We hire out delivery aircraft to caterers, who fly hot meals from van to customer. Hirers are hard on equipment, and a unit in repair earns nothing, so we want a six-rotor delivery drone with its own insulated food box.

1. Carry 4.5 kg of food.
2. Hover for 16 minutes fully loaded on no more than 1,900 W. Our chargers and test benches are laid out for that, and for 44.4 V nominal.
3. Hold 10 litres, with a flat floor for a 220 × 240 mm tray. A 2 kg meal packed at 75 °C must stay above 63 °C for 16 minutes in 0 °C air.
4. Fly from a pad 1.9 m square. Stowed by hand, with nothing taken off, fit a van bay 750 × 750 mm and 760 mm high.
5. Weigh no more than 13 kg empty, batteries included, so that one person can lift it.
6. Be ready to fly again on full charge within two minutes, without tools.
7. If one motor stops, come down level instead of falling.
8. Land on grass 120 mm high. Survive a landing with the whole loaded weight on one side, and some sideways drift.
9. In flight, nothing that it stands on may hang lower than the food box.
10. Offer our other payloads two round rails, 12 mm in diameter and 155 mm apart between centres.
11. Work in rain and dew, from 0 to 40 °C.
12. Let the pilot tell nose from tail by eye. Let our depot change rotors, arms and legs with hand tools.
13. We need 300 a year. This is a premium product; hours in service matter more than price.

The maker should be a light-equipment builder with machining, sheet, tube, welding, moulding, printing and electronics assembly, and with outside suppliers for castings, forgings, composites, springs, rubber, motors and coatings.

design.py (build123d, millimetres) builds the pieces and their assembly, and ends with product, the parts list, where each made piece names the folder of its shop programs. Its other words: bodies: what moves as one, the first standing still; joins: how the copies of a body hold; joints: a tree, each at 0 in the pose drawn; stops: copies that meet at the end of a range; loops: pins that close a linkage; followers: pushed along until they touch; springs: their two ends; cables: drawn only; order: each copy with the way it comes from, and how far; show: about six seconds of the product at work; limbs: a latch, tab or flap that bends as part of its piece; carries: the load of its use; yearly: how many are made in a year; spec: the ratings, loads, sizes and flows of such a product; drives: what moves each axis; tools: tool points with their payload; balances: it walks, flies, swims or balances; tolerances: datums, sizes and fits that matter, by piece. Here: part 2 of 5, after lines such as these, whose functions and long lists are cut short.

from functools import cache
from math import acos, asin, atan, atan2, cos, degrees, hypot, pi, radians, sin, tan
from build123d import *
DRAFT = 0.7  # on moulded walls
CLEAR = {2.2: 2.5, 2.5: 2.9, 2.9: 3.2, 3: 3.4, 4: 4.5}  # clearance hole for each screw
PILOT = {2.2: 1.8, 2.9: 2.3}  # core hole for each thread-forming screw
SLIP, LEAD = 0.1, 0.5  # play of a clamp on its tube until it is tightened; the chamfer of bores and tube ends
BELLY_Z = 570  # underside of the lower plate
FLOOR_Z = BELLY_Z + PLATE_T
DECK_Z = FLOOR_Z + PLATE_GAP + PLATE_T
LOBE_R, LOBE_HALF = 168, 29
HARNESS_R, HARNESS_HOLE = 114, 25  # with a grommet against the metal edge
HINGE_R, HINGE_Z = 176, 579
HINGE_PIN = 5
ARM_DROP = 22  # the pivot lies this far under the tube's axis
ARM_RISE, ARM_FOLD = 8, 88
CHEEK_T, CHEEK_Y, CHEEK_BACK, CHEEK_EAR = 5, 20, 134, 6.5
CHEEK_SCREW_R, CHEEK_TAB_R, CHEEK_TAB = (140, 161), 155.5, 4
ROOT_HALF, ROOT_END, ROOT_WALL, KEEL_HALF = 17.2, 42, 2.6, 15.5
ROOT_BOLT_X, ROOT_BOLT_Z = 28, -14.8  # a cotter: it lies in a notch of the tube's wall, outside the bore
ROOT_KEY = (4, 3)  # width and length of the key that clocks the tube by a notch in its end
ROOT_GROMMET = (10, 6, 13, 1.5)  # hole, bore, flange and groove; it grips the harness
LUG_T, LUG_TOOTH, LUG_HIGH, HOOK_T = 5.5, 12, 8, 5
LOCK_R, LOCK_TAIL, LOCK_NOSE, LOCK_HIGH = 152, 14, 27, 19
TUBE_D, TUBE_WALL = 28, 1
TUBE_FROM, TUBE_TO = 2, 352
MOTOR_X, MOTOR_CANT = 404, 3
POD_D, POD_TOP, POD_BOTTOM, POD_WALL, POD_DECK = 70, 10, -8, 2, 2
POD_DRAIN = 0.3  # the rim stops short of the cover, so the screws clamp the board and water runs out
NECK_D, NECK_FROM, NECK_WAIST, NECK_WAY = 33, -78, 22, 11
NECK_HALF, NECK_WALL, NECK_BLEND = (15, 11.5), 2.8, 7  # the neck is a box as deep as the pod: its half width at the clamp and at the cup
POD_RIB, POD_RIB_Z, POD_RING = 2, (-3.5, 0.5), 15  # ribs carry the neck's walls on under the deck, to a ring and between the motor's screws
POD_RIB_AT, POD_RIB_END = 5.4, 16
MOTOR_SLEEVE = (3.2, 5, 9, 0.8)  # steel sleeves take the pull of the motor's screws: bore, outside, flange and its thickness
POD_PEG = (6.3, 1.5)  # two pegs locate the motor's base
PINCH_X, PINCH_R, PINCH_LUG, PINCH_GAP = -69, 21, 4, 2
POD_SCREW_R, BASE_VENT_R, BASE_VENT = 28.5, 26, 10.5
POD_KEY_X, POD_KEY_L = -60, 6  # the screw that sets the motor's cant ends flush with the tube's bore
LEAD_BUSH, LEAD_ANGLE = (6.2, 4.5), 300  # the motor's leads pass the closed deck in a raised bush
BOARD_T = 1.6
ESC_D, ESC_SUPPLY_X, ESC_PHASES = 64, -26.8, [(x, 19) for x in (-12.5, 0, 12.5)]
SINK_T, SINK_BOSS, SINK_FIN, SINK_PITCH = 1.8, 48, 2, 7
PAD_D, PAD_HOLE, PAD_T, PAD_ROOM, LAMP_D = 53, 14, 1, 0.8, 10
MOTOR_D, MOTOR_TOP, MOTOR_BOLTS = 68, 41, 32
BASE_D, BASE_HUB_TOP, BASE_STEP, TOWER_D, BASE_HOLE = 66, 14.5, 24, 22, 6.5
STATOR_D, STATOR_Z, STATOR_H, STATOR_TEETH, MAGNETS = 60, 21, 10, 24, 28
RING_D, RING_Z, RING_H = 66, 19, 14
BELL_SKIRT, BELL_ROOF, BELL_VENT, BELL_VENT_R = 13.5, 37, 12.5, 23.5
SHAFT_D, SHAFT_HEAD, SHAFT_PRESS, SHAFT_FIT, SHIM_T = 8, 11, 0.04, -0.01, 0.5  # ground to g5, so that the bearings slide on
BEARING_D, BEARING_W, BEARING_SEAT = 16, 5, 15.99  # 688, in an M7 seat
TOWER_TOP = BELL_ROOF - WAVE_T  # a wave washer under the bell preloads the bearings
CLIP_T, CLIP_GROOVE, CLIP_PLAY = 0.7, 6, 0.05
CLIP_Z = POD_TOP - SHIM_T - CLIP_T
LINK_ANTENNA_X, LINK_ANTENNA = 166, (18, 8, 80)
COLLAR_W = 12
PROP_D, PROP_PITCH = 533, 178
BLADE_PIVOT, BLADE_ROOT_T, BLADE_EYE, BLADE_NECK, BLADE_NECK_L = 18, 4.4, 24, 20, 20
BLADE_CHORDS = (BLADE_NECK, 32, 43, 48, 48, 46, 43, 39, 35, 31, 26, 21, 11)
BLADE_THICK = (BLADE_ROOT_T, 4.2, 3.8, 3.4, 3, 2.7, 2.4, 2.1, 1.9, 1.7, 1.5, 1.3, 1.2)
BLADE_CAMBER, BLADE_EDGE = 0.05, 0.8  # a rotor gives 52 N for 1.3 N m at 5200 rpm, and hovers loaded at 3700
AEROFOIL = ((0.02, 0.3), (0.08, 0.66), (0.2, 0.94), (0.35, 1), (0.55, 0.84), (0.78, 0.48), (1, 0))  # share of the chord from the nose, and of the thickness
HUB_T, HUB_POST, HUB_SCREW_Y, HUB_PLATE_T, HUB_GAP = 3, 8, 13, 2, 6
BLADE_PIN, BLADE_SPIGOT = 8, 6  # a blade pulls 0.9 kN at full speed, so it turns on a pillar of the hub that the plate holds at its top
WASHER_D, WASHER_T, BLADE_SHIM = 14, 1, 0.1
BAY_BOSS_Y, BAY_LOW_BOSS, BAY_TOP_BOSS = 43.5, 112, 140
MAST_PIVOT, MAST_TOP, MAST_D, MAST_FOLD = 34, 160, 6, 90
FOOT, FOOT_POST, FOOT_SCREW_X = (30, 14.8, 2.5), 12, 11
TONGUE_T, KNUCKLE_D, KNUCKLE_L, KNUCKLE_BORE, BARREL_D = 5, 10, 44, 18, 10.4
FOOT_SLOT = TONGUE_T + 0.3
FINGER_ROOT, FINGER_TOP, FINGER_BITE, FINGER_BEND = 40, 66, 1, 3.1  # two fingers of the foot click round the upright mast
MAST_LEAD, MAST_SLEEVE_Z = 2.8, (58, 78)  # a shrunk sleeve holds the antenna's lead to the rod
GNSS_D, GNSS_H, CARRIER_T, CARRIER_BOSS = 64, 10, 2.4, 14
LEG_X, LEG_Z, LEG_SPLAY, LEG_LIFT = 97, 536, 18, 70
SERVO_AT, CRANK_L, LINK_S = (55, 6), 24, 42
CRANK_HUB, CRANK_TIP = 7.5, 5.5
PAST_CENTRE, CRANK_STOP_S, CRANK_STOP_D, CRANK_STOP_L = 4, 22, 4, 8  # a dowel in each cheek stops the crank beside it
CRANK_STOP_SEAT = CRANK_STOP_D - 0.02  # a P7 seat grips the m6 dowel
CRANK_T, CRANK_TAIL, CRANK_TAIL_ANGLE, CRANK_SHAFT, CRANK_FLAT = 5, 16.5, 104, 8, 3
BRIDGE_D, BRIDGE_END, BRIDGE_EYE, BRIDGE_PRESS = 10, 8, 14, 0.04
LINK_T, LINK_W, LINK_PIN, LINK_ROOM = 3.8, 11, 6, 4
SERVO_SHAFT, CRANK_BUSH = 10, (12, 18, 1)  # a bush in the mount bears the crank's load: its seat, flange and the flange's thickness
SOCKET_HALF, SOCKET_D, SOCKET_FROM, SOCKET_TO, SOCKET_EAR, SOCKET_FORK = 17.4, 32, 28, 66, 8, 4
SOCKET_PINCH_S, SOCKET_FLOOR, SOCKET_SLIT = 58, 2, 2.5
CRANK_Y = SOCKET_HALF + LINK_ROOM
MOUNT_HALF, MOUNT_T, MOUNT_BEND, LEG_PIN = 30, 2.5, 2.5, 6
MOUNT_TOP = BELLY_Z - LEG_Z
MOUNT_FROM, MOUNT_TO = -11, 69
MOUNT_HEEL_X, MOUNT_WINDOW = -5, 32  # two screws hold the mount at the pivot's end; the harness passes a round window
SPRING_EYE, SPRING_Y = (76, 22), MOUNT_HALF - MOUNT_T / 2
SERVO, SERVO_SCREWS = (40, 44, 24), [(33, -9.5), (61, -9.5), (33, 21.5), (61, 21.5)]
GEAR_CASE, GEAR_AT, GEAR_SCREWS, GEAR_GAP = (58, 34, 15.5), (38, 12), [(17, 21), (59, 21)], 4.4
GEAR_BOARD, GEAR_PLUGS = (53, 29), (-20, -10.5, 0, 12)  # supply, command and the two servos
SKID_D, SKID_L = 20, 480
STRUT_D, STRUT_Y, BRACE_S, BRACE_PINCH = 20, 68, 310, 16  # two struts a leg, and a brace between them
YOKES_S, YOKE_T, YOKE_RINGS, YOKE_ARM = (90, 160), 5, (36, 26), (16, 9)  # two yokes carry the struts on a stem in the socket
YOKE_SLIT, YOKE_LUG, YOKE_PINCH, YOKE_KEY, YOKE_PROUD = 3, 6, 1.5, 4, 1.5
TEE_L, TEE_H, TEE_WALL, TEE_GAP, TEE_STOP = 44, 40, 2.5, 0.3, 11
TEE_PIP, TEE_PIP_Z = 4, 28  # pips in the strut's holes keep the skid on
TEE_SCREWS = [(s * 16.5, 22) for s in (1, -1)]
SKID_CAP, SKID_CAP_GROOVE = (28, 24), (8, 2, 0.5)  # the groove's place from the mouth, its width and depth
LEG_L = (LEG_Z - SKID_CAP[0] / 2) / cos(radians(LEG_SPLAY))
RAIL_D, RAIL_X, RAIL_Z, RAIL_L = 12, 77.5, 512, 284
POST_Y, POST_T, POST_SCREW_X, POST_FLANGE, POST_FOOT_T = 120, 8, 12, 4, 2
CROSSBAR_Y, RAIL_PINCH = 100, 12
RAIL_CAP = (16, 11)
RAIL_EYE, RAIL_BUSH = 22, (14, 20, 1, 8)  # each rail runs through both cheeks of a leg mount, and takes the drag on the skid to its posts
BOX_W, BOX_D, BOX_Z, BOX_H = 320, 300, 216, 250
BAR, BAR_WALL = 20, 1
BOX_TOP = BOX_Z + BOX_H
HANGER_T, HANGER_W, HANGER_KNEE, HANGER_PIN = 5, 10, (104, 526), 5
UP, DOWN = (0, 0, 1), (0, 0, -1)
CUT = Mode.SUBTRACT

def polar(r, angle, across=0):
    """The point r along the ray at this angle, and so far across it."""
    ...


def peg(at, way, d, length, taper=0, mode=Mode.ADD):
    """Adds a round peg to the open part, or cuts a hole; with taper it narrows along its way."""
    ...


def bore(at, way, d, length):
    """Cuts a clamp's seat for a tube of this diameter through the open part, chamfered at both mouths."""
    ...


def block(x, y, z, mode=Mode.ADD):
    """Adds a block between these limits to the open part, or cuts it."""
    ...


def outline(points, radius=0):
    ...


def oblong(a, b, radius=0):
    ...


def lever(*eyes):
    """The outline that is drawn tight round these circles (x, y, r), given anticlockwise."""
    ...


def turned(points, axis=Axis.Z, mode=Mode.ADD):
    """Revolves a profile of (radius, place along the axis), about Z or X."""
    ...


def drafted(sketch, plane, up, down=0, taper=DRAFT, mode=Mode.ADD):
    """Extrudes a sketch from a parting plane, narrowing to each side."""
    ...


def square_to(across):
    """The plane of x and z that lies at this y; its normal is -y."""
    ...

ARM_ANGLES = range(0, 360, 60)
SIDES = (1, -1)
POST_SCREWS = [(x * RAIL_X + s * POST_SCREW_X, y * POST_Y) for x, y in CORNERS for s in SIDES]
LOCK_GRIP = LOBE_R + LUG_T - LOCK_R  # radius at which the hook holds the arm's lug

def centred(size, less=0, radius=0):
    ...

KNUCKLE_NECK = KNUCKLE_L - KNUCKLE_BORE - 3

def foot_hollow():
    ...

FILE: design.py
def make_mast_foot(drilled=True):
    top, tall = Plane.XY.offset(FINGER_TOP), FINGER_TOP - FINGER_ROOT
    lips, rise = BARREL_D / 2 - FINGER_BITE, (FINGER_TOP - MAST_PIVOT - KNUCKLE_NECK - 3) * tan(radians(DRAFT))  # the seat fits the barrel's lower end
    with BuildPart() as foot:
        extrude(centred((FOOT[0], FOOT[1] + 0.4), 0, 4), amount=FOOT[2])
        drafted(centred((FOOT_POST, FOOT[1]), 0, 2), Plane.XY, FINGER_TOP)
        add(foot_hollow(), mode=CUT)
        drafted(oblong((-FOOT_POST, FOOT_POST), (-lips - rise, lips + rise)), top, 0, tall, mode=CUT)
        peg(top.origin, DOWN, BARREL_D + 2 * rise, tall, DRAFT, CUT)
        drafted(oblong((-FOOT_POST, FOOT_POST), (-FOOT_SLOT / 2 - 0.1, FOOT_SLOT / 2 + 0.1)), Plane.XY.offset(FINGER_ROOT), 0, FINGER_ROOT - MAST_PIVOT + KNUCKLE_D / 2, mode=CUT)
        for s in SIDES:
            peg((s * FOOT_SCREW_X, 0, 0), UP, CLEAR[3], FOOT[2], mode=CUT)
        if drilled:
            peg((0, -FOOT[1], MAST_PIVOT), (0, 1, 0), 3.1, 2 * FOOT[1], mode=CUT)
    return foot.part


def knuckle_seat():
    """The rod's seat; under its shoulder a cone hollows the neck."""
    with BuildPart() as seat:
        peg((0, 0, KNUCKLE_L), DOWN, MAST_D + 0.1, KNUCKLE_BORE)
        peg((0, 0, KNUCKLE_L - KNUCKLE_BORE), DOWN, MAST_D - 1.2, 5, 18)
    return seat.part


def make_mast_knuckle():
    """Its square heel stops the mast upright, its flank when folded. The tongue's back is flush with the barrel, so that the gate is cut off there."""
    r = KNUCKLE_D / 2
    with BuildPart() as knuckle:
        with BuildSketch(Plane.XZ) as tongue:
            add(oblong((-BARREL_D / 2, r), (-r, KNUCKLE_NECK)))
            fillet(tongue.vertices().group_by(Axis.Y)[0].sort_by(Axis.X)[-1], r)
            Circle(1.6, mode=CUT)
        extrude(amount=TONGUE_T / 2, both=True)
        turned([(0, KNUCKLE_NECK - 3), (TONGUE_T / 2 - 0.2, KNUCKLE_NECK - 3), (BARREL_D / 2, KNUCKLE_NECK + 3), (BARREL_D / 2, KNUCKLE_L - 2), (r - 0.7, KNUCKLE_L), (0, KNUCKLE_L)])
        add(knuckle_seat(), mode=CUT)
    return knuckle.part


def make_antenna_carrier():
    """Its top, which carries the antenna, is z = 0."""
    with BuildPart() as carrier:
        peg((0, 0, 0), DOWN, GNSS_D, CARRIER_T, 4)
        peg((0, 0, -CARRIER_T), DOWN, 11, CARRIER_BOSS - CARRIER_T, 3)
        peg((0, 0, -CARRIER_BOSS), UP, MAST_D + 0.28, CARRIER_BOSS - CARRIER_T, 0.55, CUT)
        with PolarLocations(20, 6):
            Hole(6.5)
    return carrier.part


MAST_LEAD_Y = (MAST_D + MAST_LEAD) / 2 + 0.2


def make_mast_sleeve():
    with BuildPart() as sleeve:
        with BuildSketch(Plane.XY.offset(MAST_SLEEVE_Z[0])):
            for wall, mode in ((0.5, Mode.ADD), (0.02, CUT)):
                add(lever((0, 0, MAST_D / 2 + wall), (0, MAST_LEAD_Y, MAST_LEAD / 2 + wall)), mode=mode)
        extrude(amount=MAST_SLEEVE_Z[1] - MAST_SLEEVE_Z[0])
    return sleeve.part


def make_satellite_antenna():
    with BuildPart() as antenna:
        peg((0, 0, 0), UP, GNSS_D, GNSS_H)
        chamfer(antenna.edges().group_by(Axis.Z)[-1], 3)
    return antenna.part


def tube(d, wall, length, lead=0):
    """lead: the chamfer of its ends."""
    with BuildPart() as piece:
        peg((0, 0, 0), UP, d, length)
        if lead:
            chamfer(piece.edges().filter_by(GeomType.CIRCLE), lead)
        peg((0, 0, 0), UP, d - 2 * wall, length, mode=CUT)
    return piece.part


# ---------------------------------------------------------------- arms

# The keel's flat meets the lower plate's edge when the arm hangs.
KEEL = (HINGE_R - LOBE_R) * sin(radians(ARM_FOLD - ARM_RISE)) + (HINGE_Z - FLOOR_Z) * cos(radians(ARM_FOLD - ARM_RISE))
ARM_PLACE = Pos(HINGE_R, 0, HINGE_Z) * Rot(0, -ARM_RISE, 0) * Pos(0, 0, ARM_DROP)
ROOT_PARTING = Plane.YZ.offset(-0.5)
ROOT_FACE = KEEL_HALF - (ROOT_BOLT_X - ROOT_PARTING.origin.X) * tan(radians(DRAFT))
GLUE = 0.1  # play of a bonded tube


def root_hollows():
    """What the core from the tube's side forms: the room in the keel."""
    with BuildPart() as hollows:
        with BuildSketch(mode=Mode.PRIVATE) as room:
            for s in SIDES:  # the rib between them backs the stop
                add(oblong((s * 0.8, s * (KEEL_HALF - ROOT_WALL - 0.3)), (ROOT_WALL + 0.3 - ARM_DROP - KEEL, -11.5)))
            Circle(TUBE_D / 2 + ROOT_WALL, mode=CUT)
            add(oblong((-5, 5), (ROOT_BOLT_Z - 2.2, 0)), mode=CUT)  # a floor under the cotter
        drafted(room.sketch, Plane.YZ.offset(ROOT_END), 0, ROOT_END + 3.5)
    return hollows.part


def root_seat():
    """It has no draft, so it holds the tube true while the glue sets; its key sets the motor's cant."""
    r, half, tip = (TUBE_D + GLUE) / 2, ROOT_KEY[0] / 2, TUBE_FROM + ROOT_KEY[1]
    key = [(TUBE_FROM, half), (tip - LEAD, half), (tip, half - LEAD)]
    with BuildPart() as seat:
        peg((TUBE_FROM, 0, 0), (1, 0, 0), 2 * r, ROOT_END - TUBE_FROM)
        peg((ROOT_END, 0, 0), (-1, 0, 0), 2 * (r + LEAD), LEAD, 45)
        extrude(Plane.XY.offset(r - 2.5) * outline(key + [(x, -y) for x, y in reversed(key)]), amount=3, mode=CUT)
        peg((TUBE_FROM, 0, 0), (-1, 0, 0), ROOT_GROMMET[2] + 3, TUBE_FROM - ROOT_PARTING.origin.X - ROOT_GROMMET[3], 5)  # the floor thins to the grommet's groove
        peg(ROOT_PARTING.origin, (1, 0, 0), ROOT_GROMMET[0], ROOT_END / 2)  # way for the harness
    return seat.part


def make_root_sleeve(drilled=True):
    with BuildSketch() as section:
        Circle(ROOT_HALF)
        add(oblong((-KEEL_HALF, KEEL_HALF), (-ARM_DROP - KEEL, 0)))
    with BuildSketch() as recess:
        r = ROOT_HALF - 3
        with BuildLine():
            Polyline((-r, 0), (3 - KEEL_HALF, -9.5), (KEEL_HALF - 3, -9.5), (r, 0))
            ThreePointArc((r, 0), (0, r), (-r, 0))
        make_face()
    with BuildPart() as lug:  # as it stands against the upper plate's edge
        x = LOBE_R
        add(Plane.YZ.offset(x) * extrude(outline([(-16, DECK_Z - 19), (16, DECK_Z - 19), (14, DECK_Z + 1), (LUG_TOOTH / 2 + 1, DECK_Z + 2), (LUG_TOOTH / 2, DECK_Z + LUG_HIGH),
                                                  (-LUG_TOOTH / 2, DECK_Z + LUG_HIGH), (-LUG_TOOTH / 2 - 1, DECK_Z + 2), (-14, DECK_Z + 1)]), amount=LUG_T, taper=1, mode=Mode.PRIVATE))
        with BuildPart(mode=CUT):  # the lock's hook sweeps round the tooth
            block((x, x + 2 * LUG_T), (-20, 20), (DECK_Z + 2, DECK_Z + 20))
            peg((LOCK_R, 0, DECK_Z), UP, 2 * LOCK_GRIP, 20, mode=CUT)
    with BuildPart() as root:
        drafted(section.sketch, ROOT_PARTING, ROOT_END - ROOT_PARTING.origin.X, ROOT_PARTING.origin.X + KEEL)
        with BuildPart(mode=CUT):  # the inner end is upright, and round about the pivot
            add(ARM_PLACE.inverse() * Solid.make_box(30, 60, 80, Plane((LOBE_R - 30, -30, FLOOR_Z - 10))))
            block((-20, ROOT_PARTING.origin.X), (-30, 30), (-ARM_DROP - 20, -ARM_DROP))
            peg((0, -30, -ARM_DROP), (0, 1, 0), 2 * (HINGE_R - LOBE_R) - 0.2, 60, mode=CUT)
        add(ARM_PLACE.inverse() * lug.part)
        add(root_hollows(), mode=CUT)
        add(root_seat(), mode=CUT)
        peg((-12, 0, 0), (1, 0, 0), TUBE_D - 2, 12 + ROOT_PARTING.origin.X, 2, CUT)
        drafted(recess.sketch, Plane.YZ.offset(-8), 8 + ROOT_PARTING.origin.X, taper=1, mode=CUT)
        if drilled:
            peg((0, -20, -ARM_DROP), (0, 1, 0), HINGE_PIN + 0.1, 40, mode=CUT)
            peg((ROOT_BOLT_X, -20, ROOT_BOLT_Z), (0, 1, 0), 3.2, 40, mode=CUT)
    return root.part


def make_arm_tube():
    with BuildPart() as arm:
        add(Plane.YZ.offset(TUBE_FROM) * tube(TUBE_D, TUBE_WALL, TUBE_TO - TUBE_FROM, LEAD))
        peg((ROOT_BOLT_X, -20, ROOT_BOLT_Z), (0, 1, 0), 3.2, 40, mode=CUT)
        with BuildSketch():  # the key's notch
            with Locations((TUBE_FROM, 0)):
                SlotCenterToCenter(2 * ROOT_KEY[1], ROOT_KEY[0] + SLIP)
        extrude(amount=TUBE_D, mode=CUT)
        for s in SIDES:  # one hole for each way of canting the motor
            across, up = polar(1, MOTOR_CANT)
            peg((MOTOR_X + POD_KEY_X, 0, 0), (0, s * across, up), 3.1, TUBE_D, mode=CUT)
    return arm.part


POD_SCREWS = [polar(POD_SCREW_R, a) for a in (0, 120, 240)]
LEAD_WAY = polar(BASE_VENT_R, LEAD_ANGLE)
POD_KEY_Y = TUBE_D / 2 - TUBE_WALL + POD_KEY_L
MOTOR_SCREWS = [polar(MOTOR_BOLTS / 2, a) for a in (45, 135, 225, 315)]
TUBE_SEAT = TUBE_TO - MOTOR_X


def pod_room():
    with BuildPart() as room:
        peg((0, 0, POD_BOTTOM), UP, POD_D - 2 * POD_WALL, POD_TOP - POD_DECK - POD_BOTTOM, 1)
    return room.part


def neck_section(x, half, wall=0):
    """Across the neck, between the deck and the cup's rim."""
    return Plane.YZ.offset(x) * oblong((wall - half, half - wall), (POD_BOTTOM + POD_DRAIN + wall, POD_TOP - wall), 2)


def pod_way():
    """The tube's seat, the hollow of the neck and the way for the harness."""
    with BuildPart() as way:
        turned([(0, NECK_FROM), (TUBE_D / 2 + LEAD, NECK_FROM), ((TUBE_D + SLIP) / 2, NECK_FROM + 1), ((TUBE_D + SLIP) / 2, TUBE_SEAT), (TUBE_D / 2 - 1.2, TUBE_SEAT),
                (NECK_WAIST / 2 - NECK_WALL - 1, -POD_D / 2 - 4), (NECK_WAY / 2 - 0.6, -POD_D / 2 - 1), (0, -POD_D / 2 - 1)], Axis.X)
        loft([neck_section(TUBE_SEAT, TUBE_D / 2, NECK_WALL), neck_section(-POD_D / 2 - 0.5, NECK_HALF[1] + 0.3, NECK_WALL + 0.3)])
        peg((-POD_D / 2 - 0.5, 0, 1), (1, 0, 0), NECK_WAY, 4.5, 2)
    return way.part


def pod_neck():
    """In plan; it blends into the cup."""
    wide, slim = NECK_HALF
    with BuildSketch(mode=Mode.PRIVATE) as plan:
        add(outline([(TUBE_SEAT - 1, -wide), (5 - POD_D / 2, -slim), (5 - POD_D / 2, slim), (TUBE_SEAT - 1, wide)]))
        Circle(POD_D / 2)
        fillet([v for v in plan.vertices() if abs(hypot(v.X, v.Y) - POD_D / 2) < 0.01 and v.Y], NECK_BLEND)
    return plan.sketch


def pod_ribs():
    """Two pairs cross at the ring; the pair along the arm is deepest where it meets the neck."""
    roof, (deep, shallow), half = POD_TOP - POD_DECK, POD_RIB_Z, POD_RIB / 2 + 0.1
    with BuildPart() as ribs:
        for s in SIDES:
            line = [(1 - POD_D / 2, s * (NECK_HALF[1] - NECK_WALL / 2)), (-POD_RIB_END, s * POD_RIB_AT), (POD_RIB_END, s * POD_RIB_AT)]
            drafted(outline([(x, y - half) for x, y in line] + [(x, y + half) for x, y in reversed(line)]), Plane.XY.offset(roof), 0, roof - deep)
        extrude(Plane.XZ * outline([(6 - POD_D / 2, deep), (-POD_RING / 2 - POD_RIB, shallow), (POD_D, shallow), (POD_D, deep)]), amount=POD_D, both=True, mode=CUT)
        for s in SIDES:
            drafted(oblong((s * POD_RIB_AT - half, s * POD_RIB_AT + half), (-POD_RIB_END, POD_RIB_END)), Plane.XY.offset(roof), 0, roof - shallow - 3)
        peg((0, 0, roof), DOWN, POD_RING + 2 * POD_RIB + 0.2, roof - shallow, 1)
        peg((0, 0, shallow - 1), UP, POD_RING + 0.3, roof - shallow + 1, 1, CUT)
    return ribs.part


def pod_slit():
    with BuildPart() as slit:
        drafted(oblong((NECK_FROM - 1, TUBE_SEAT - 3), (-PINCH_GAP / 2 - 0.1, PINCH_GAP / 2 + 0.1)), Plane.XY.offset(-PINCH_R - 5), PINCH_R - 7)
    return slit.part


PINCH_HALF = PINCH_GAP / 2 + PINCH_LUG


def make_motor_pod(drilled=True):
    r = NECK_D / 2
    with BuildPart() as pod:
        drafted(pod_neck(), Plane.XY, POD_TOP, -POD_BOTTOM - POD_DRAIN, 1)
        peg((POD_KEY_X, -POD_KEY_Y, 0), (0, 1, 0), 6.6, 2 * POD_KEY_Y)
        turned([(0, NECK_FROM), (r - 1, NECK_FROM), (r, NECK_FROM + 2), (r, TUBE_SEAT + 1), (NECK_WAIST / 2, -POD_D / 2 - 5), (7, -POD_D / 2), (0, -POD_D / 2)], Axis.X)
        drafted(oblong((PINCH_X - 7, PINCH_X + 7), (-PINCH_HALF - 0.1, PINCH_HALF + 0.1), 1.5), Plane.XY.offset(-12.8), 0, PINCH_R - 8.5)
        add(pod_room(), mode=CUT)
        add(pod_ribs())
        roof, seat = POD_TOP - POD_DECK, POD_BOTTOM + BOARD_T
        for a, (x, y) in zip((0, 120, 240), POD_SCREWS):
            peg((x, y, roof), DOWN, 5.2, roof - seat, 1)
            drafted(outline([polar(q, a, t) for q, t in ((POD_SCREW_R, -0.7), (POD_D / 2 - 1.2, -0.7), (POD_D / 2 - 1.2, 0.7), (POD_SCREW_R, 0.7))]), Plane.XY.offset(roof), 0, roof - seat - 1)
            peg((x, y, seat), UP, PILOT[2.2], 9, mode=CUT)
        add(pod_way(), mode=CUT)
        add(pod_slit(), mode=CUT)
        for x, y in BASE_HOLES[1::2]:
            peg((x, y, POD_TOP), UP, *POD_PEG, 3)
        peg((*LEAD_WAY, POD_TOP), UP, LEAD_BUSH[0] + 3, LEAD_BUSH[1], 1)
        peg((*LEAD_WAY, roof), UP, LEAD_BUSH[0], POD_DECK + LEAD_BUSH[1], mode=CUT)
        for places, d in ((MOTOR_SCREWS, MOTOR_SLEEVE[1]), ([(0, 0)], POD_RING)):
            for x, y in places:
                peg((x, y, roof), UP, d, POD_DECK, mode=CUT)
        if drilled:
            peg((PINCH_X, -10, -PINCH_R), (0, 1, 0), 3.2, 20, mode=CUT)
            peg((POD_KEY_X, -NECK_D, 0), (0, 1, 0), 3, 2 * NECK_D, mode=CUT)
    return pod.part


def flanged(inside, outside, flange, thick, length):
    """A bush or sleeve; its flange lies on z = 0, and it reaches so far down."""
    with BuildPart() as bush:
        turned([(inside / 2, -length), (outside / 2, -length), (outside / 2, 0), (flange / 2, 0), (flange / 2, thick), (inside / 2, thick)])
    return bush.part


def make_motor_sleeve():
    """It is as long as the deck is thick, so its screw clamps steel onto the motor's base."""
    return flanged(*MOTOR_SLEEVE, POD_DECK)


SINK_SLOTS = [(i - 2.5) * SINK_PITCH for i in (0, 1, 4, 5)]
SINK_SLOT = 4
SINK_PROFILE = [(LAMP_D / 2, -PAD_ROOM), (PAD_D / 2 + 0.3, -PAD_ROOM), (PAD_D / 2 + 0.3, 0), (POD_D / 2 - 0.2, 0), (POD_D / 2 - 0.2, 0.8 - SINK_T), (POD_D / 2 - 1, -SINK_T),
                (SINK_BOSS / 2 + 1, -SINK_T), (SINK_BOSS / 2 - 1, -SINK_T - SINK_FIN), (LAMP_D / 2, -SINK_T - SINK_FIN)]


def make_pod_cover():
    """The speed controller's heat sink."""
    with BuildPart() as cover:
        turned(SINK_PROFILE)
        for y in SINK_SLOTS:
            block((-POD_D, POD_D), (y - SINK_SLOT / 2, y + SINK_SLOT / 2), (-SINK_T, -10), CUT)
        for x, y in POD_SCREWS:
            peg((x, y, 0), DOWN, CLEAR[2.2], SINK_T, mode=CUT)
    return cover.part


def make_thermal_pad():
    """The depth of the cover's recess alone squeezes it by a fifth; it keeps the board's copper off the heat sink."""
    return tube(PAD_D, (PAD_D - PAD_HOLE) / 2, PAD_T)


def make_lamp_lens():
    """Its flange bears on the heat sink from below, at z = 0."""
    r = LAMP_D / 2
    with BuildPart() as lens:
        turned([(r - 1.4, 2.5), (r - 0.05, 2.5), (r - 0.05, 0), (r + 1.5, 0), (r + 1.48, -0.8), (r + 0.8, -1.3), (0, -1.6), (0, 0), (r - 1.5, 0)])
    return lens.part


def make_speed_controller():
    with BuildPart() as board:
        peg((0, 0, 0), UP, ESC_D, BOARD_T)
        for x, y in POD_SCREWS:
            peg((x, y, 0), UP, CLEAR[2.2], BOARD_T, mode=CUT)
    return board.part


BASE_OUTSIDE = [(BASE_D / 2, POD_TOP), (BASE_D / 2, POD_TOP + 1.2), (20.5, POD_TOP + 1.6), (19.3, BASE_HUB_TOP), (BASE_STEP / 2, BASE_HUB_TOP), (BASE_STEP / 2, STATOR_Z),
                (TOWER_D / 2 - 0.02, STATOR_Z), (TOWER_D / 2 - 0.02, TOWER_TOP - 0.5), (TOWER_D / 2 - 0.5, TOWER_TOP)]
BASE_BORE = 14
BASE_VENTS, BASE_HOLES = [polar(BASE_VENT_R, a) for a in ARM_ANGLES], [polar(15.7, a) for a in range(0, 360, 90)]
BASE_INSIDE = [(BEARING_D / 2 + 0.3, TOWER_TOP), (BEARING_SEAT / 2, TOWER_TOP - 0.3), (BEARING_SEAT / 2, TOWER_TOP - BEARING_W), (BASE_BORE / 2, TOWER_TOP - BEARING_W),
               (BASE_BORE / 2, POD_TOP + BEARING_W), (BEARING_SEAT / 2, POD_TOP + BEARING_W), (BEARING_SEAT / 2, POD_TOP + 0.3), (BEARING_D / 2 + 0.3, POD_TOP)]


def make_motor_base():
    with BuildPart() as base:
        turned(BASE_OUTSIDE + BASE_INSIDE)
        for places, d in ((MOTOR_SCREWS, 3), (BASE_VENTS, BASE_VENT), (BASE_HOLES, BASE_HOLE)):
            for x, y in places:
                peg((x, y, POD_TOP), UP, d, BASE_HUB_TOP - POD_TOP, mode=CUT)
    return base.part


BELL_OUTSIDE = [(MOTOR_D / 2, BELL_SKIRT), (MOTOR_D / 2, BELL_ROOF), (MOTOR_D / 2 - 1, BELL_ROOF + 1.2), (17, MOTOR_TOP), (SHAFT_D / 2, MOTOR_TOP)]
BELL_INSIDE = [(SHAFT_D / 2, BELL_ROOF), (RING_D / 2 - 3, BELL_ROOF), (RING_D / 2 - 1, BELL_ROOF - 2), (RING_D / 2 - 1, RING_Z + RING_H),
               (RING_D / 2 + 0.03, RING_Z + RING_H), (RING_D / 2 + 0.03, BELL_SKIRT + 0.3), (RING_D / 2 + 0.3, BELL_SKIRT)]
BELL_VENTS = [polar(BELL_VENT_R, a) for a in ARM_ANGLES]


def make_motor_bell():
    with BuildPart() as bell:
        turned(BELL_OUTSIDE + BELL_INSIDE)
        for places, d in ((BELL_VENTS, BELL_VENT), ([(0, s * HUB_SCREW_Y) for s in SIDES], 3)):
            for x, y in places:
                peg((x, y, BELL_ROOF), UP, d, MOTOR_TOP - BELL_ROOF, mode=CUT)
    return bell.part


SHAFT_END, SHAFT_TOP, SHAFT_RUN = CLIP_Z - 1.5, MOTOR_TOP + 2, (SHAFT_D + SHAFT_FIT) / 2
SHAFT_BORE, SHAFT_BORE_TOP = 4, MOTOR_TOP - 1  # hollow, and closed at the top against rain
SHAFT_PROFILE = [(SHAFT_RUN - 0.4, SHAFT_END), (SHAFT_RUN, SHAFT_END + 0.4), (SHAFT_RUN, CLIP_Z - CLIP_PLAY), (CLIP_GROOVE / 2, CLIP_Z - CLIP_PLAY), (CLIP_GROOVE / 2, CLIP_Z + CLIP_T), (SHAFT_RUN, CLIP_Z + CLIP_T),
                 (SHAFT_RUN, BELL_ROOF), ((SHAFT_D + SHAFT_PRESS) / 2, BELL_ROOF + 0.3), ((SHAFT_D + SHAFT_PRESS) / 2, MOTOR_TOP), (SHAFT_HEAD / 2, MOTOR_TOP), (SHAFT_HEAD / 2, SHAFT_TOP - 0.4), (SHAFT_HEAD / 2 - 0.4, SHAFT_TOP)]


def make_motor_shaft():
    with BuildPart() as shaft:
        turned([(0, SHAFT_BORE_TOP), (SHAFT_BORE / 2, SHAFT_BORE_TOP - SHAFT_BORE / 2 * tan(radians(20))), (SHAFT_BORE / 2, SHAFT_END), *SHAFT_PROFILE, (0, SHAFT_TOP)])
    return shaft.part


def make_stator():
    with BuildPart() as stator:
        with BuildSketch(Plane.XY.offset(STATOR_Z)):
            with PolarLocations(24, STATOR_TEETH):
                Rectangle(14, 5)
            Circle(STATOR_D / 2, mode=Mode.INTERSECT)
            Circle(19.5)
            Circle(TOWER_D / 2, mode=CUT)
        extrude(amount=STATOR_H)
        with BuildSketch(Plane.XY.offset(STATOR_Z - 3)):  # the coils
            with PolarLocations(24.2, STATOR_TEETH):
                Rectangle(8.4, 4.2)
        extrude(amount=STATOR_H + 6)
    return stator.part


def make_magnet_ring():
    with BuildPart() as ring:
        with BuildSketch(Plane.XY.offset(RING_Z)):
            Circle(RING_D / 2)
            Circle(RING_D / 2 - 1.2, mode=CUT)
            with PolarLocations(STATOR_D / 2 + 1.2, MAGNETS):
                Rectangle(1.6, 5.6)
        extrude(amount=RING_H)
    return ring.part


HUB_PILOT, HUB_WINDOW = SHAFT_HEAD + 0.1, 14
HUB_SPIGOT, HUB_SPIGOT_H, HUB_LEAD = BLADE_SPIGOT - 0.03, HUB_PLATE_T - 0.1, 0.3
HUB_POSITION = 0.04  # the zone in which each spigot, and each of the plate's seats for them, must lie
HUB_PILLARS, HUB_POSTS = [(s * BLADE_PIVOT, 0) for s in SIDES], [(0, s * HUB_SCREW_Y) for s in SIDES]


def hub_outline():
    return lever(*[(*at, r) for pillar, post in zip(HUB_PILLARS, HUB_POSTS) for at, r in ((pillar, WASHER_D / 2), (post, HUB_POST / 2 + 0.5))])


def make_propeller_hub():
    """Two screws beside the shaft hold it to the bell, so neither way of turning undoes it; their posts stop the blades."""
    with BuildPart() as hub:
        extrude(hub_outline(), amount=HUB_T)
        peg((0, 0, 0), UP, HUB_PILOT, HUB_T, mode=CUT)
        for x, y in HUB_POSTS:
            peg((x, y, HUB_T), UP, HUB_POST, HUB_GAP)
            peg((x, y, 0), UP, CLEAR[3], HUB_T + HUB_GAP, mode=CUT)
        for x, y in HUB_PILLARS:
            peg((x, y, HUB_T), UP, BLADE_PIN, HUB_GAP)
            peg((x, y, HUB_T + HUB_GAP), UP, HUB_SPIGOT, HUB_SPIGOT_H - HUB_LEAD)
            peg((x, y, HUB_T + HUB_GAP + HUB_SPIGOT_H - HUB_LEAD), UP, HUB_SPIGOT, HUB_LEAD, 45)
            peg((x, y, 0), UP, 4, HUB_T + HUB_GAP + HUB_SPIGOT_H, mode=CUT)
    return hub.part


def make_hub_plate():
    with BuildPart() as plate:
        extrude(hub_outline(), amount=HUB_PLATE_T)
        for places, d in ((HUB_POSTS, CLEAR[3]), (HUB_PILLARS, BLADE_SPIGOT), ([(0, 0)], HUB_WINDOW)):
            for x, y in places:
                peg((x, y, 0), UP, d, HUB_PLATE_T, mode=CUT)
    return plate.part


BLADE_FOLD = 180 - degrees(atan(HUB_SCREW_Y / BLADE_PIVOT) + asin((BLADE_NECK + HUB_POST) / 2 / hypot(HUB_SCREW_Y, BLADE_PIVOT)))


def blade_stations():
    """Place along the blade, chord, thickness, slope and camber of each section; pitch and camber fade out toward the root."""
    step = (PROP_D / 2 - BLADE_PIVOT - BLADE_NECK_L) / (len(BLADE_CHORDS) - 1)
    for i, (chord, thick) in enumerate(zip(BLADE_CHORDS, BLADE_THICK)):
        x, fade = BLADE_NECK_L + i * step, (0, 0.5, 0.88, 1)[min(i, 3)]
        yield x, chord, thick, fade * PROP_PITCH / (2 * pi * (x + BLADE_PIVOT)), fade * BLADE_CAMBER


def mean_line(station, u):
    """The point of a section's mean line at this share of its chord, from the nose."""
    x, chord, _, slope, camber = station
    y = chord * (0.5 - u)
    return Vector(x, y, y * slope + 4 * camber * chord * u * (1 - u))


def blade_section(station):
    """Nose, back, trailing edge and face; the first section is the square neck."""
    x, chord, thick, *_ = station
    if x == BLADE_NECK_L:
        return Wire.make_polygon([(x, y * chord / 2, z * thick / 2) for y, z in ((1, -1), (1, 1), (-1, 1), (-1, -1))])
    back, face = ([mean_line(station, u) + (0, 0, s * (share * (thick - BLADE_EDGE) + BLADE_EDGE) / 2) for u, share in AEROFOIL] for s in SIDES)
    over, under = Edge.make_spline(back), Edge.make_spline(face[::-1])
    nose = Edge.make_spline([face[0], mean_line(station, 0), back[0]], tangents=[under % 1, over % 0])
    return Wire([nose, over, Edge.make_line(back[-1], face[-1]), under])


def make_blade(hand):
    """hand 1 turns anticlockwise, seen from above; -1 is mirrored."""
    with BuildPart() as blade:
        with BuildSketch() as root:
            Circle(BLADE_EYE / 2)
            add(oblong((0, BLADE_NECK_L), (-BLADE_NECK / 2, BLADE_NECK / 2)))
            fillet([v for v in root.vertices() if 0 < v.X < BLADE_NECK_L], 10)
            Circle(BLADE_PIN / 2 + 0.08, mode=CUT)
        extrude(amount=BLADE_ROOT_T / 2, both=True)
        add(Solid.make_loft([blade_section(station) for station in blade_stations()]))
        if hand < 0:
            mirror(about=Plane.XZ, mode=Mode.REPLACE)
    return blade.part


def make_blade_ccw():
    return make_blade(1)


def make_blade_cw():
    return make_blade(-1)


def make_collar(drilled=True):
    """A slit clamp for a 28 mm tube, about z, with its lugs toward +x."""
    with BuildSketch() as section:
        Circle(TUBE_D / 2 + 2.5)
        add(oblong((0, PINCH_R + 4.5), (-PINCH_HALF, PINCH_HALF), 1.5))
    with BuildPart() as collar:
        drafted(section.sketch, Plane.XY, COLLAR_W / 2, COLLAR_W / 2)
        bore((0, 0, -COLLAR_W / 2), UP, TUBE_D, COLLAR_W)
        for s in SIDES:
            drafted(oblong((0, PINCH_R + 6), (-PINCH_GAP / 2 - 0.1, PINCH_GAP / 2 + 0.1)), Plane.XY.offset(s * COLLAR_W / 2), COLLAR_W / 2 * (s < 0), COLLAR_W / 2 * (s > 0), mode=CUT)
        if drilled:
            peg((PINCH_R, -10, 0), (0, 1, 0), 3.2, 20, mode=CUT)
    return collar.part


def make_link_antenna():
    with BuildPart() as antenna:
        extrude(centred(LINK_ANTENNA, 0, 3), amount=-LINK_ANTENNA[2])
        chamfer(antenna.edges().group_by(Axis.Z)[0], 1.5)
        peg((0, 0, 0), DOWN, 3, 8, mode=CUT)
    return antenna.part

# ---------------------------------------------------------------- legs

# With the leg down the crank lies just past dead centre, so the aircraft's weight and the spring press it onto its stop, and the servo's gears carry nothing.
TO_LINK = Vector(polar(LINK_S, LEG_SPLAY - 90)) - Vector(SERVO_AT)
CRANK_ANGLE = degrees(atan2(TO_LINK.Y, TO_LINK.X)) - PAST_CENTRE
LINK_RUN = TO_LINK - Vector(polar(CRANK_L, CRANK_ANGLE))
LINK_L, LINK_ANGLE = LINK_RUN.length, degrees(atan2(LINK_RUN.Y, LINK_RUN.X)) - CRANK_ANGLE
CRANK_FLANK = CRANK_ANGLE + degrees(asin((CRANK_HUB - CRANK_TIP) / CRANK_L))
CRANK_STOP = tuple(a + b for a, b in zip(SERVO_AT, polar(CRANK_STOP_S, CRANK_FLANK, -CRANK_HUB - CRANK_STOP_D / 2)))


def crank_turn(lift):
    """How far the servo turns to lift the leg by so much."""
    x, z = (a - b for a, b in zip(polar(LINK_S, LEG_SPLAY + lift - 90), SERVO_AT))
    reach = hypot(x, z)
    return degrees(atan2(z, x) + acos((reach ** 2 + CRANK_L ** 2 - LINK_L ** 2) / (2 * reach * CRANK_L))) - CRANK_ANGLE


MOUNT_FLAT_TOP = MOUNT_TOP - MOUNT_T - MOUNT_BEND
MOUNT_SCREWS = [([(r - LEG_X, s * CHEEK_Y) for r in CHEEK_SCREW_R for s in SIDES], CLEAR[2.5]), ([(MOUNT_HEEL_X, s * CHEEK_Y) for s in SIDES], CLEAR[3])]
RAIL_AT = (RAIL_X - LEG_X, RAIL_Z - LEG_Z)


def mount_cheek(rear, drilled=True):
    """One cheek, in x and z, up to its bend; the rear one carries the servo and the spring."""
    x, z = SPRING_EYE
    eye = [(MOUNT_TO - 2, z - 8), (x + 4, z - 3), (x + 4, z + 4), (MOUNT_TO, z + 6)] if rear else []
    low = -15 if rear else -10
    with BuildSketch(mode=Mode.PRIVATE) as cheek:
        add(outline([(MOUNT_FROM, MOUNT_FLAT_TOP), (MOUNT_FROM, -10), (27, -10), *[(27, low)] * rear, (MOUNT_TO - 5, low), (MOUNT_TO - 2, low + 4),
                     *(eye or [(MOUNT_TO, 10)]), (MOUNT_TO, MOUNT_FLAT_TOP)]))
        add(lever((*RAIL_AT, RAIL_EYE / 2), (0, 0, RAIL_EYE / 2 + 2)))
        for places, d in mount_holes(rear) if drilled else ():
            with Locations(*places):
                Circle(d / 2, mode=CUT)
    return cheek.sketch


def mount_holes(rear):
    """The first two are reamed through both cheeks in line."""
    both = [([(0, 0)], LEG_PIN), ([RAIL_AT], RAIL_BUSH[0]), ([CRANK_STOP], CRANK_STOP_SEAT)]
    return both + ([([SERVO_AT], CRANK_BUSH[0]), (SERVO_SCREWS, 2.5), ([SPRING_EYE], 3)] if rear else [([SERVO_AT], LINK_PIN + 0.1), (GEAR_SCREWS, 2.5)])


def mount_base():
    half = MOUNT_HALF - MOUNT_T - MOUNT_BEND
    with BuildSketch(mode=Mode.PRIVATE) as window:
        with Locations((HARNESS_R - LEG_X, 0)):
            Circle(MOUNT_WINDOW / 2)
        x, y = polar(BAY_LOW_BOSS, 30, -BAY_BOSS_Y)
        with Locations((x - LEG_X, 0)):  # room for the bays' screws
            SlotCenterToCenter(2 * y, 7, rotation=90)
    with BuildSketch(mode=Mode.PRIVATE) as base:
        add(oblong((MOUNT_FROM, MOUNT_TO), (-half, half)))
        add(window.sketch, mode=CUT)
        for places, d in MOUNT_SCREWS:
            with Locations(*places):
                Circle(d / 2, mode=CUT)
    return base.sketch


def make_leg_mount(rear):
    """rear: the side of y that carries the servo."""
    with BuildPart() as mount:
        extrude(Plane.XY.offset(MOUNT_TOP) * mount_base(), amount=-MOUNT_T)
        for s in SIDES:
            extrude(square_to(s * MOUNT_HALF) * mount_cheek(s == rear), amount=MOUNT_T, dir=(0, -s, 0))
            with BuildSketch(Plane.YZ.offset(MOUNT_FROM)):
                with Locations((s * (MOUNT_HALF - MOUNT_T - MOUNT_BEND), MOUNT_FLAT_TOP)):
                    Circle(MOUNT_BEND + MOUNT_T)
                    Circle(MOUNT_BEND, mode=CUT)
                    Rectangle(10, 10, align=(Align.MIN if s > 0 else Align.MAX, Align.MIN), mode=Mode.INTERSECT)
            extrude(amount=MOUNT_TO - MOUNT_FROM)
    return mount.part


def make_right_leg_mount():
    return make_leg_mount(1)


def make_left_leg_mount():
    return make_leg_mount(-1)


def socket_section():
    lug = PINCH_HALF + 1
    x, y = polar(SOCKET_D / 2, degrees(atan2(SOCKET_HALF, SOCKET_EAR) - acos(SOCKET_D / 2 / hypot(SOCKET_HALF, SOCKET_EAR))))
    neck = SOCKET_EAR + (x - SOCKET_EAR) * (SOCKET_HALF - lug) / (SOCKET_HALF - y)
    half = [(x, y), (SOCKET_EAR, SOCKET_HALF), (-SOCKET_EAR, SOCKET_HALF), (-neck, lug), (-PINCH_R - 4.5, lug)]
    with BuildSketch(mode=Mode.PRIVATE) as section:
        add(outline(half + [(u, -v) for u, v in reversed(half)]))
        fillet([v for v in section.vertices() if abs(v.X + neck) < 0.01], 5.5)
        Circle(SOCKET_D / 2)
    return section.sketch


def socket_flank():
    with BuildSketch(mode=Mode.PRIVATE) as flank:
        Circle(SOCKET_EAR)
        Polygon((-SOCKET_EAR, 0), (-SOCKET_EAR, -SOCKET_FROM), (SOCKET_EAR, -SOCKET_FROM), (SOCKET_EAR, 0), align=None)
    return flank.sketch


def make_strut_socket():
    """The stem runs along -z from the pivot."""
    with BuildPart() as socket:
        extrude(Plane.XY.offset(-SOCKET_TO) * socket_section(), amount=SOCKET_TO - SOCKET_FROM)
        for s in SIDES:
            extrude(square_to(s * SOCKET_HALF) * socket_flank(), amount=SOCKET_FORK, dir=(0, -s, 0))
        peg((0, -20, -LINK_S), (0, 1, 0), LINK_PIN + 0.1, 40, mode=CUT)
        peg((0, 0, -SOCKET_TO), UP, TUBE_D + SLIP, SOCKET_TO - SOCKET_FROM - SOCKET_FLOOR, mode=CUT)
        peg((0, 0, -SOCKET_TO), UP, TUBE_D + SLIP + 2 * LEAD, LEAD, 45, CUT)
        block((-30, 0.4 - TUBE_D / 2), (-SOCKET_SLIT / 2, SOCKET_SLIT / 2), (-SOCKET_TO, -SOCKET_FROM), CUT)
        peg((0, -20, 0), (0, 1, 0), LEG_PIN + 0.1, 40, mode=CUT)
        peg((-PINCH_R, 0, -SOCKET_PINCH_S), (0, 1, 0), 3, 10, mode=CUT)
        peg((-PINCH_R, 0, -SOCKET_PINCH_S), (0, -1, 0), 3.2, 10, mode=CUT)
    return socket.part


STEM_FROM, STEM_TO = SOCKET_FROM + SOCKET_FLOOR, YOKES_S[1] + YOKE_T / 2 + YOKE_PROUD
STRUT_L = LEG_L - TEE_STOP - YOKES_S[0] + YOKE_T / 2 + YOKE_PROUD


def make_leg_stem():
    """It runs up from its lower end. The links' pin keys it to the socket, and a notch to the lower yoke."""
    with BuildPart() as stem:
        add(tube(TUBE_D, TUBE_WALL, STEM_TO - STEM_FROM, LEAD))
        peg((0, -20, STEM_TO - LINK_S), (0, 1, 0), LINK_PIN + 0.2, 40, mode=CUT)
        with BuildSketch(Plane.YZ):
            SlotCenterToCenter(2 * (YOKE_T + YOKE_PROUD), YOKE_KEY + 2 * SLIP, rotation=90)
        extrude(amount=-TUBE_D, mode=CUT)
    return stem.part


def make_strut():
    with BuildPart() as strut:
        add(tube(STRUT_D, TUBE_WALL, STRUT_L, LEAD))
        peg((-20, 0, TEE_PIP_Z - TEE_STOP), (1, 0, 0), TEE_PIP + 0.2, 40, mode=CUT)
    return strut.part


YOKE_CLAMPS = [(0, 0, TUBE_D, YOKE_RINGS[0]), *[(s * STRUT_Y, s * 90, STRUT_D, YOKE_RINGS[1]) for s in SIDES]]  # place, the way of its lugs, tube and ring
YOKE_SCREWS = [Pos(0, y) * Rot(0, 0, a) * Pos(outside / 2 + YOKE_PINCH, 0) for y, a, _, outside in YOKE_CLAMPS]  # each runs along its y


def yoke_outline(keyed):
    with BuildSketch(mode=Mode.PRIVATE) as shape:
        root, tip = (w / 2 for w in YOKE_ARM)
        for s in SIDES:
            add(outline([(root, 0), (root, s * YOKE_RINGS[0] / 2), (tip, s * STRUT_Y), (-tip, s * STRUT_Y), (-root, s * YOKE_RINGS[0] / 2), (-root, 0)]))
        for y, a, inside, outside in YOKE_CLAMPS:
            end = outside / 2 + YOKE_PINCH + 3.5
            with Locations(Location((0, y), a)):
                Circle(outside / 2)
                add(oblong((0, end), (-YOKE_LUG, YOKE_LUG)))
                add(oblong((0, end), (-YOKE_SLIT / 2, YOKE_SLIT / 2)), mode=CUT)
                Circle(inside / 2 + SLIP, mode=CUT)
        if keyed:
            add(oblong((-TUBE_D / 2 - 1, 1.5 - TUBE_D / 2), (-YOKE_KEY / 2, YOKE_KEY / 2)))
    return shape.sketch


def make_yoke(keyed):
    """Three slit clamps in a row: the stem's, and one for each strut."""
    with BuildPart() as yoke:
        extrude(yoke_outline(keyed), amount=YOKE_T / 2, both=True)
        for place in YOKE_SCREWS:
            across = Plane(place).y_dir
            peg(place.position, across, 2.5, YOKE_LUG, mode=CUT)
            peg(place.position, -across, 2.7, YOKE_LUG, mode=CUT)
    return yoke.part


def make_upper_yoke():
    return make_yoke(False)


def make_lower_yoke():
    return make_yoke(True)


CRANK_TAIL_AT = polar(CRANK_TAIL, CRANK_TAIL_ANGLE)


def make_crank(driven):
    """Its arm points along x; the driven one has two flats for the servo's shaft."""
    with BuildPart() as crank:
        with BuildSketch():
            add(lever((0, 0, CRANK_HUB), (CRANK_L, 0, CRANK_TIP)))
            add(lever((0, 0, CRANK_HUB), (*CRANK_TAIL_AT, BRIDGE_EYE / 2)))
            with Locations((CRANK_L, 0)):
                Circle((LINK_PIN - 1) / 2, mode=CUT)
            with Locations(CRANK_TAIL_AT):
                Circle(BRIDGE_END / 2, mode=CUT)
            if driven:
                add(flatted(CRANK_SHAFT + 0.1, CRANK_FLAT + 0.05), mode=CUT)
            else:
                Circle((LINK_PIN - 1) / 2, mode=CUT)
        extrude(amount=CRANK_T / 2, both=True)
    return crank.part


def flatted(d, flat):
    with BuildSketch(mode=Mode.PRIVATE) as shape:
        Circle(d / 2)
        Rectangle(2 * d, 2 * flat, mode=Mode.INTERSECT)
    return shape.sketch


def make_drive_crank():
    return make_crank(True)


def make_idle_crank():
    return make_crank(False)


BRIDGE_PROFILE = [((BRIDGE_END + BRIDGE_PRESS) / 2 - 0.3, CRANK_Y + CRANK_T), ((BRIDGE_END + BRIDGE_PRESS) / 2, CRANK_Y + CRANK_T - 0.5), ((BRIDGE_END + BRIDGE_PRESS) / 2, CRANK_Y), (BRIDGE_D / 2, CRANK_Y)]


def make_crank_bridge():
    with BuildPart() as bridge:
        turned([(0, CRANK_Y + CRANK_T), *BRIDGE_PROFILE, *[(r, -z) for r, z in reversed(BRIDGE_PROFILE)], (0, -CRANK_Y - CRANK_T)])
    return bridge.part


LINK_RECESS, LINK_SLOT = 1.5, (LINK_L - 14, 6)


def link_outline():
    return lever((0, 0, LINK_W / 2), (LINK_L, 0, LINK_W / 2))


def make_leg_link():
    with BuildPart() as link:
        extrude(link_outline(), amount=LINK_T)
        with BuildSketch(Plane.XY.offset(LINK_T)):
            with Locations((LINK_L / 2, 0)):
                SlotOverall(*LINK_SLOT)
        extrude(amount=-LINK_RECESS, mode=CUT)
        for x in (0, LINK_L):
            peg((x, 0, 0), UP, LINK_PIN + 0.1, LINK_T, mode=CUT)
    return link.part


def make_crank_bush():
    return flanged(SERVO_SHAFT, *CRANK_BUSH, MOUNT_T)


def make_rail_bush():
    return flanged(RAIL_D + 0.05, *RAIL_BUSH)


def make_socket_pin():
    """A headed pin through both links, the socket and the stem, about its middle; a clip holds it."""
    r, groove = LINK_PIN / 2 - 0.01, (LINK_PIN - 1) / 2
    with BuildPart() as pin:
        turned([(0, CRANK_Y + 2), (r + 2, CRANK_Y + 2), (r + 2, CRANK_Y), (r, CRANK_Y), (r, -CRANK_Y), (groove, -CRANK_Y), (groove, -CRANK_Y - CLIP_T - CLIP_PLAY),
                (r, -CRANK_Y - CLIP_T - CLIP_PLAY), (r, -CRANK_Y - 1.7), (r - LEAD, -CRANK_Y - 2.2), (0, -CRANK_Y - 2.2)])
    return pin.part


def make_servo_case():
    """Its face lies on z = 0, with the shaft at the origin; x runs outward."""
    long, deep, high = SERVO
    with BuildPart() as case:
        extrude(oblong((12 - long, 12), (-high / 2, high / 2), 2), amount=deep)
        for z in range(16, 36, 4):  # cooling ribs
            extrude(Plane.XY.offset(z) * oblong((11 - long, 12.5), (-high / 2 - 1, high / 2 + 1), 2), amount=2)
        for x, z in SERVO_SCREWS:
            x, y = x - SERVO_AT[0], z - SERVO_AT[1]
            extrude(oblong((x - 4, x + 4), (y - 4.5, y + 4.5), 1), amount=2.5)
            peg((x, y, 0), UP, CLEAR[2.5], 2.5, mode=CUT)
        peg((0, 0, 0), UP, SERVO_SHAFT + 0.1, 6, mode=CUT)
    return case.part


def make_servo_shaft():
    shoulder = MOUNT_HALF - CRANK_Y - CRANK_T
    with BuildPart() as shaft:
        peg((0, 0, -shoulder), UP, SERVO_SHAFT - 0.04, shoulder + 6)
        extrude(Plane.XY.offset(-shoulder) * flatted(CRANK_SHAFT, CRANK_FLAT), amount=-CRANK_T + 0.2)
    return shaft.part


GEAR_HOLES = [(x - GEAR_AT[0], z - GEAR_AT[1]) for x, z in GEAR_SCREWS]
GEAR_WALL = 1.6


def make_gear_case():
    roof, seat = GEAR_CASE[2] - GEAR_WALL, GEAR_GAP + BOARD_T
    with BuildPart() as case:
        extrude(centred(GEAR_CASE, 0, 3.5), amount=GEAR_CASE[2])
        chamfer(case.edges().group_by(Axis.Z)[-1], 0.6)
        extrude(centred(GEAR_CASE, GEAR_WALL, 2), amount=roof, mode=CUT)
        block((GEAR_PLUGS[0] - 5, GEAR_PLUGS[-1] + 6), (-GEAR_CASE[1] / 2, 4 - GEAR_CASE[1] / 2), (0, roof), CUT)  # way for the plugs
        for x, y in GEAR_HOLES:
            peg((x, y, roof), DOWN, 6, roof - seat)
            peg((x, y, seat), UP, CLEAR[2.5], GEAR_CASE[2], mode=CUT)
    return case.part


def make_gear_board():
    with BuildPart() as board:
        extrude(centred(GEAR_BOARD, 0, 2), amount=BOARD_T)
        for x, y in GEAR_HOLES:
            peg((x, y, 0), UP, 2.7, BOARD_T, mode=CUT)
    return board.part


TEE_FACE = TEE_GAP + 2.8


def tee_room():
    with BuildPart() as room:
        peg((0, -TEE_L, 0), (0, 1, 0), SKID_D + GLUE, 2 * TEE_L)
        turned([(0, 0), (STRUT_D / 2 - 2, 0.3), (STRUT_D / 2 - 2, TEE_STOP - 0.2), (STRUT_D / 2, TEE_STOP), (STRUT_D / 2, TEE_H + 1), (0, TEE_H + 1)])
    return room.part


def make_tee_half():
    """One of two shells that are bonded to the skid (along y) and clamp the strut (along z)."""
    r, q, end = SKID_D / 2 + TEE_WALL, STRUT_D / 2 + TEE_WALL, TEE_L / 2
    with BuildPart() as tee:
        half = [(SKID_D / 2, end), (r + 1, end - 0.5), (r + 1, end - 5), (r, end - 7)]
        revolve(outline([(0, end), *half, *[(a, -b) for a, b in reversed(half)], (0, -end)]), Axis.Y)
        turned([(0, 0), (q - 1, 0), (q, 8), (q, TEE_H - 0.5), (STRUT_D / 2, TEE_H), (0, TEE_H)])
        web = [(end - 1, 5), (end - 1, 26), (STRUT_D / 2, TEE_H - 4)]
        extrude(Plane.YZ.offset(TEE_GAP) * outline(web + [(-y, z) for y, z in reversed(web)], 2), amount=TEE_FACE - TEE_GAP)
        split(bisect_by=Plane.YZ.offset(TEE_GAP))
        add(tee_room(), mode=CUT)
        peg((STRUT_D / 2 + 0.5, 0, TEE_PIP_Z), (-1, 0, 0), TEE_PIP, TUBE_WALL + 0.5, 3)
        for y, z in TEE_SCREWS:
            peg((0, y, z), (1, 0, 0), CLEAR[3], 4, mode=CUT)
    return tee.part


def end_cap(size, inside):
    """A rubber cap; the tube's end lies at z = 0."""
    r, length = size[0] / 2, size[1]
    wall = r - inside / 2
    with BuildPart() as cap:
        peg((0, 0, wall - length), UP, 2 * r, length)
        fillet(cap.edges().group_by(Axis.Z)[-1], 1.7 * wall)
        chamfer(cap.edges().group_by(Axis.Z)[0], wall / 2)
        peg((0, 0, 0), DOWN, 0.97 * inside, length, mode=CUT)
    return cap.part


def make_skid_cap():
    (d, length), (place, wide, deep) = SKID_CAP, SKID_CAP_GROOVE
    z = (d - SKID_D) / 2 - length + place
    with BuildPart() as cap:
        add(end_cap(SKID_CAP, SKID_D))
        turned([(d / 2, z - wide / 2), (d / 2 - deep, z), (d / 2, z + wide / 2), (d, z)], mode=CUT)
    return cap.part


def make_rail_cap():
    return end_cap(RAIL_CAP, RAIL_D)


SPRING_WIRE, SPRING_D, SPRING_BODY = 0.8, 9, 147


def make_leg_spring(eye):
    """From the loop on the brace's screw, at the origin, to the hole in the mount, at eye (x, z)."""
    knee = Vector(0, 0, COLLAR_W / 2 + 1)
    run = Vector(eye[0], 0, eye[1]) - knee
    line, wire, r = Plane(knee, x_dir=(0, 1, 0), z_dir=run), SPRING_WIRE / 2, SPRING_D / 2
    with BuildPart() as coil:
        turned([(0, -0.3), (wire - 0.05, -0.3), (wire - 0.05, 8), (r, 13), (r, SPRING_BODY + 3), (wire - 0.05, SPRING_BODY + 8), (wire - 0.05, run.length - 7), (0, run.length - 7),
                (0, SPRING_BODY + 7), (r - 2 * wire, SPRING_BODY + 2.6), (r - 2 * wire, 13.4), (0, 9)])
        with Locations(Location((0, 0, run.length - 3.9), (90, 0, 0))):
            Torus(3.15, wire)
    with BuildPart() as spring:
        add(line * coil.part)
        peg((0, 0, 2), UP, SPRING_WIRE - 0.2, knee.Z - 1.7)
        with Locations(Location((0, 0, 0.1), (0, 90, 0))):
            Torus(2.05, wire)
    return spring.part


# ---------------------------------------------------------------- payload rails and box

POST_TOP = BELLY_Z - POST_FOOT_T - RAIL_Z


def post_outline():
    """The rail runs along y through the origin."""
    with BuildSketch(Plane.XZ, mode=Mode.PRIVATE) as profile:
        Circle(9)
        add(oblong((-4, 4), (0, POST_TOP)))
        add(oblong((-POST_SCREW_X - 4, POST_SCREW_X + 4), (POST_TOP - POST_FLANGE, POST_TOP)))
        add(oblong((-PINCH_HALF, PINCH_HALF), (-RAIL_PINCH - 4, 0)))
        fillet([v for v in profile.vertices() if abs(v.X) < 6 and -9 < v.Y < POST_TOP - 1], 3.5)
    return profile.sketch


def make_rail_post():
    with BuildPart() as post:
        extrude(post_outline(), amount=POST_T / 2, both=True)
        bore((0, -POST_T / 2, 0), (0, 1, 0), RAIL_D, POST_T)
        block((-PINCH_GAP / 2, PINCH_GAP / 2), (-POST_T, POST_T), (-RAIL_PINCH - 4, 0), CUT)
        for s in SIDES:
            peg((s * POST_SCREW_X, 0, POST_TOP), DOWN, CLEAR[3], POST_FLANGE + 0.5, mode=CUT)
            peg((0, 0, -RAIL_PINCH), (s, 0, 0), 3 if s > 0 else 3.2, PINCH_HALF, mode=CUT)
    return post.part


POST_FOOT_HOLES = [polar(r, 60, s * CHEEK_Y) for s in (-1, 1) for r in CHEEK_SCREW_R]


def make_post_foot():
    """Spreads a post's load to the four screws of the hinge above it."""
    a, b, c, d = POST_FOOT_HOLES
    with BuildPart() as foot:
        with BuildSketch():
            add(lever((*a, 6), (*b, 6), (*d, 6), (*c, 6), (RAIL_X - POST_SCREW_X, POST_Y, 6)))
            with Locations(*POST_FOOT_HOLES):
                Circle(CLEAR[2.5] / 2, mode=CUT)
            with Locations(*POST_SCREWS[:2]):
                Circle(CLEAR[3] / 2, mode=CUT)
        extrude(amount=POST_FOOT_T / 2, both=True)
    return foot.part


def clamp_bar(reach, d, pinch, wide, anchor=None, drilled=True):
    """A ribbed bar along x, with a slit clamp at each end for a tube along z. anchor: where a spring hangs on a screw in a slot."""
    half, slit = COLLAR_W / 2, (-PINCH_GAP / 2 - 0.1, PINCH_GAP / 2 + 0.1)
    with BuildSketch() as section:
        Rectangle(2 * reach, wide)
        for s in SIDES:
            with Locations((s * reach, 0)):
                Circle(d / 2 + 2.5)
            add(oblong((s * reach, s * (reach + pinch + 4.5)), (-PINCH_HALF, PINCH_HALF), 1.5))
    with BuildPart() as bar:
        drafted(section.sketch, Plane.XY, half, half)
        pitch = (2 * reach - d - 4) / 6
        for s in SIDES:
            face = Plane.XY.offset(s * half)
            for i in range(-3, 3):
                bay = (i * pitch + 1, (i + 1) * pitch - 1)
                if anchor and bay[0] < anchor < bay[1]:
                    drafted(oblong(bay, slit), face, half * (s < 0), half * (s > 0), mode=CUT)
                else:
                    drafted(oblong(bay, (2.2 - wide / 2, wide / 2 - 2.2), 1), face, (half - 1.2) * (s < 0), (half - 1.2) * (s > 0), 1, CUT)
            bore((s * reach, 0, -half), UP, d, COLLAR_W)
            for x in SIDES:
                drafted(oblong((x * reach, x * (reach + pinch + 6)), slit), face, half * (s < 0), half * (s > 0), mode=CUT)
        for x in (reach + pinch, -reach - pinch, anchor) if drilled else ():
            if x:
                peg((x, -10, 0), (0, 1, 0), 3.2, 20, mode=CUT)
    return bar.part


def make_crossbar(drilled=True):
    return clamp_bar(RAIL_X, RAIL_D, RAIL_PINCH, 12, drilled=drilled)


BRACE_SCREWS = (STRUT_Y + BRACE_PINCH, -STRUT_Y - BRACE_PINCH, SPRING_Y)


def make_strut_brace(drilled=True):
    return clamp_bar(STRUT_Y, STRUT_D, BRACE_PINCH, 2 * PINCH_HALF, SPRING_Y, drilled)


POST_X, FRAME_Y = (BOX_W - BAR) / 2, (BOX_D - BAR) / 2
INNER_W, INNER_D = BOX_W - 2 * BAR, BOX_D - 2 * BAR
LOW_RAIL_Z, TOP_RAIL_Z = BOX_Z + BAR / 2, BOX_TOP - BAR / 2
HANGER_Y = INNER_D / 2 - HANGER_T / 2
HANGER_SLIT, HANGER_LUG, HANGER_PINCH_Z = 4, 7, RAIL_Z - RAIL_PINCH - 1
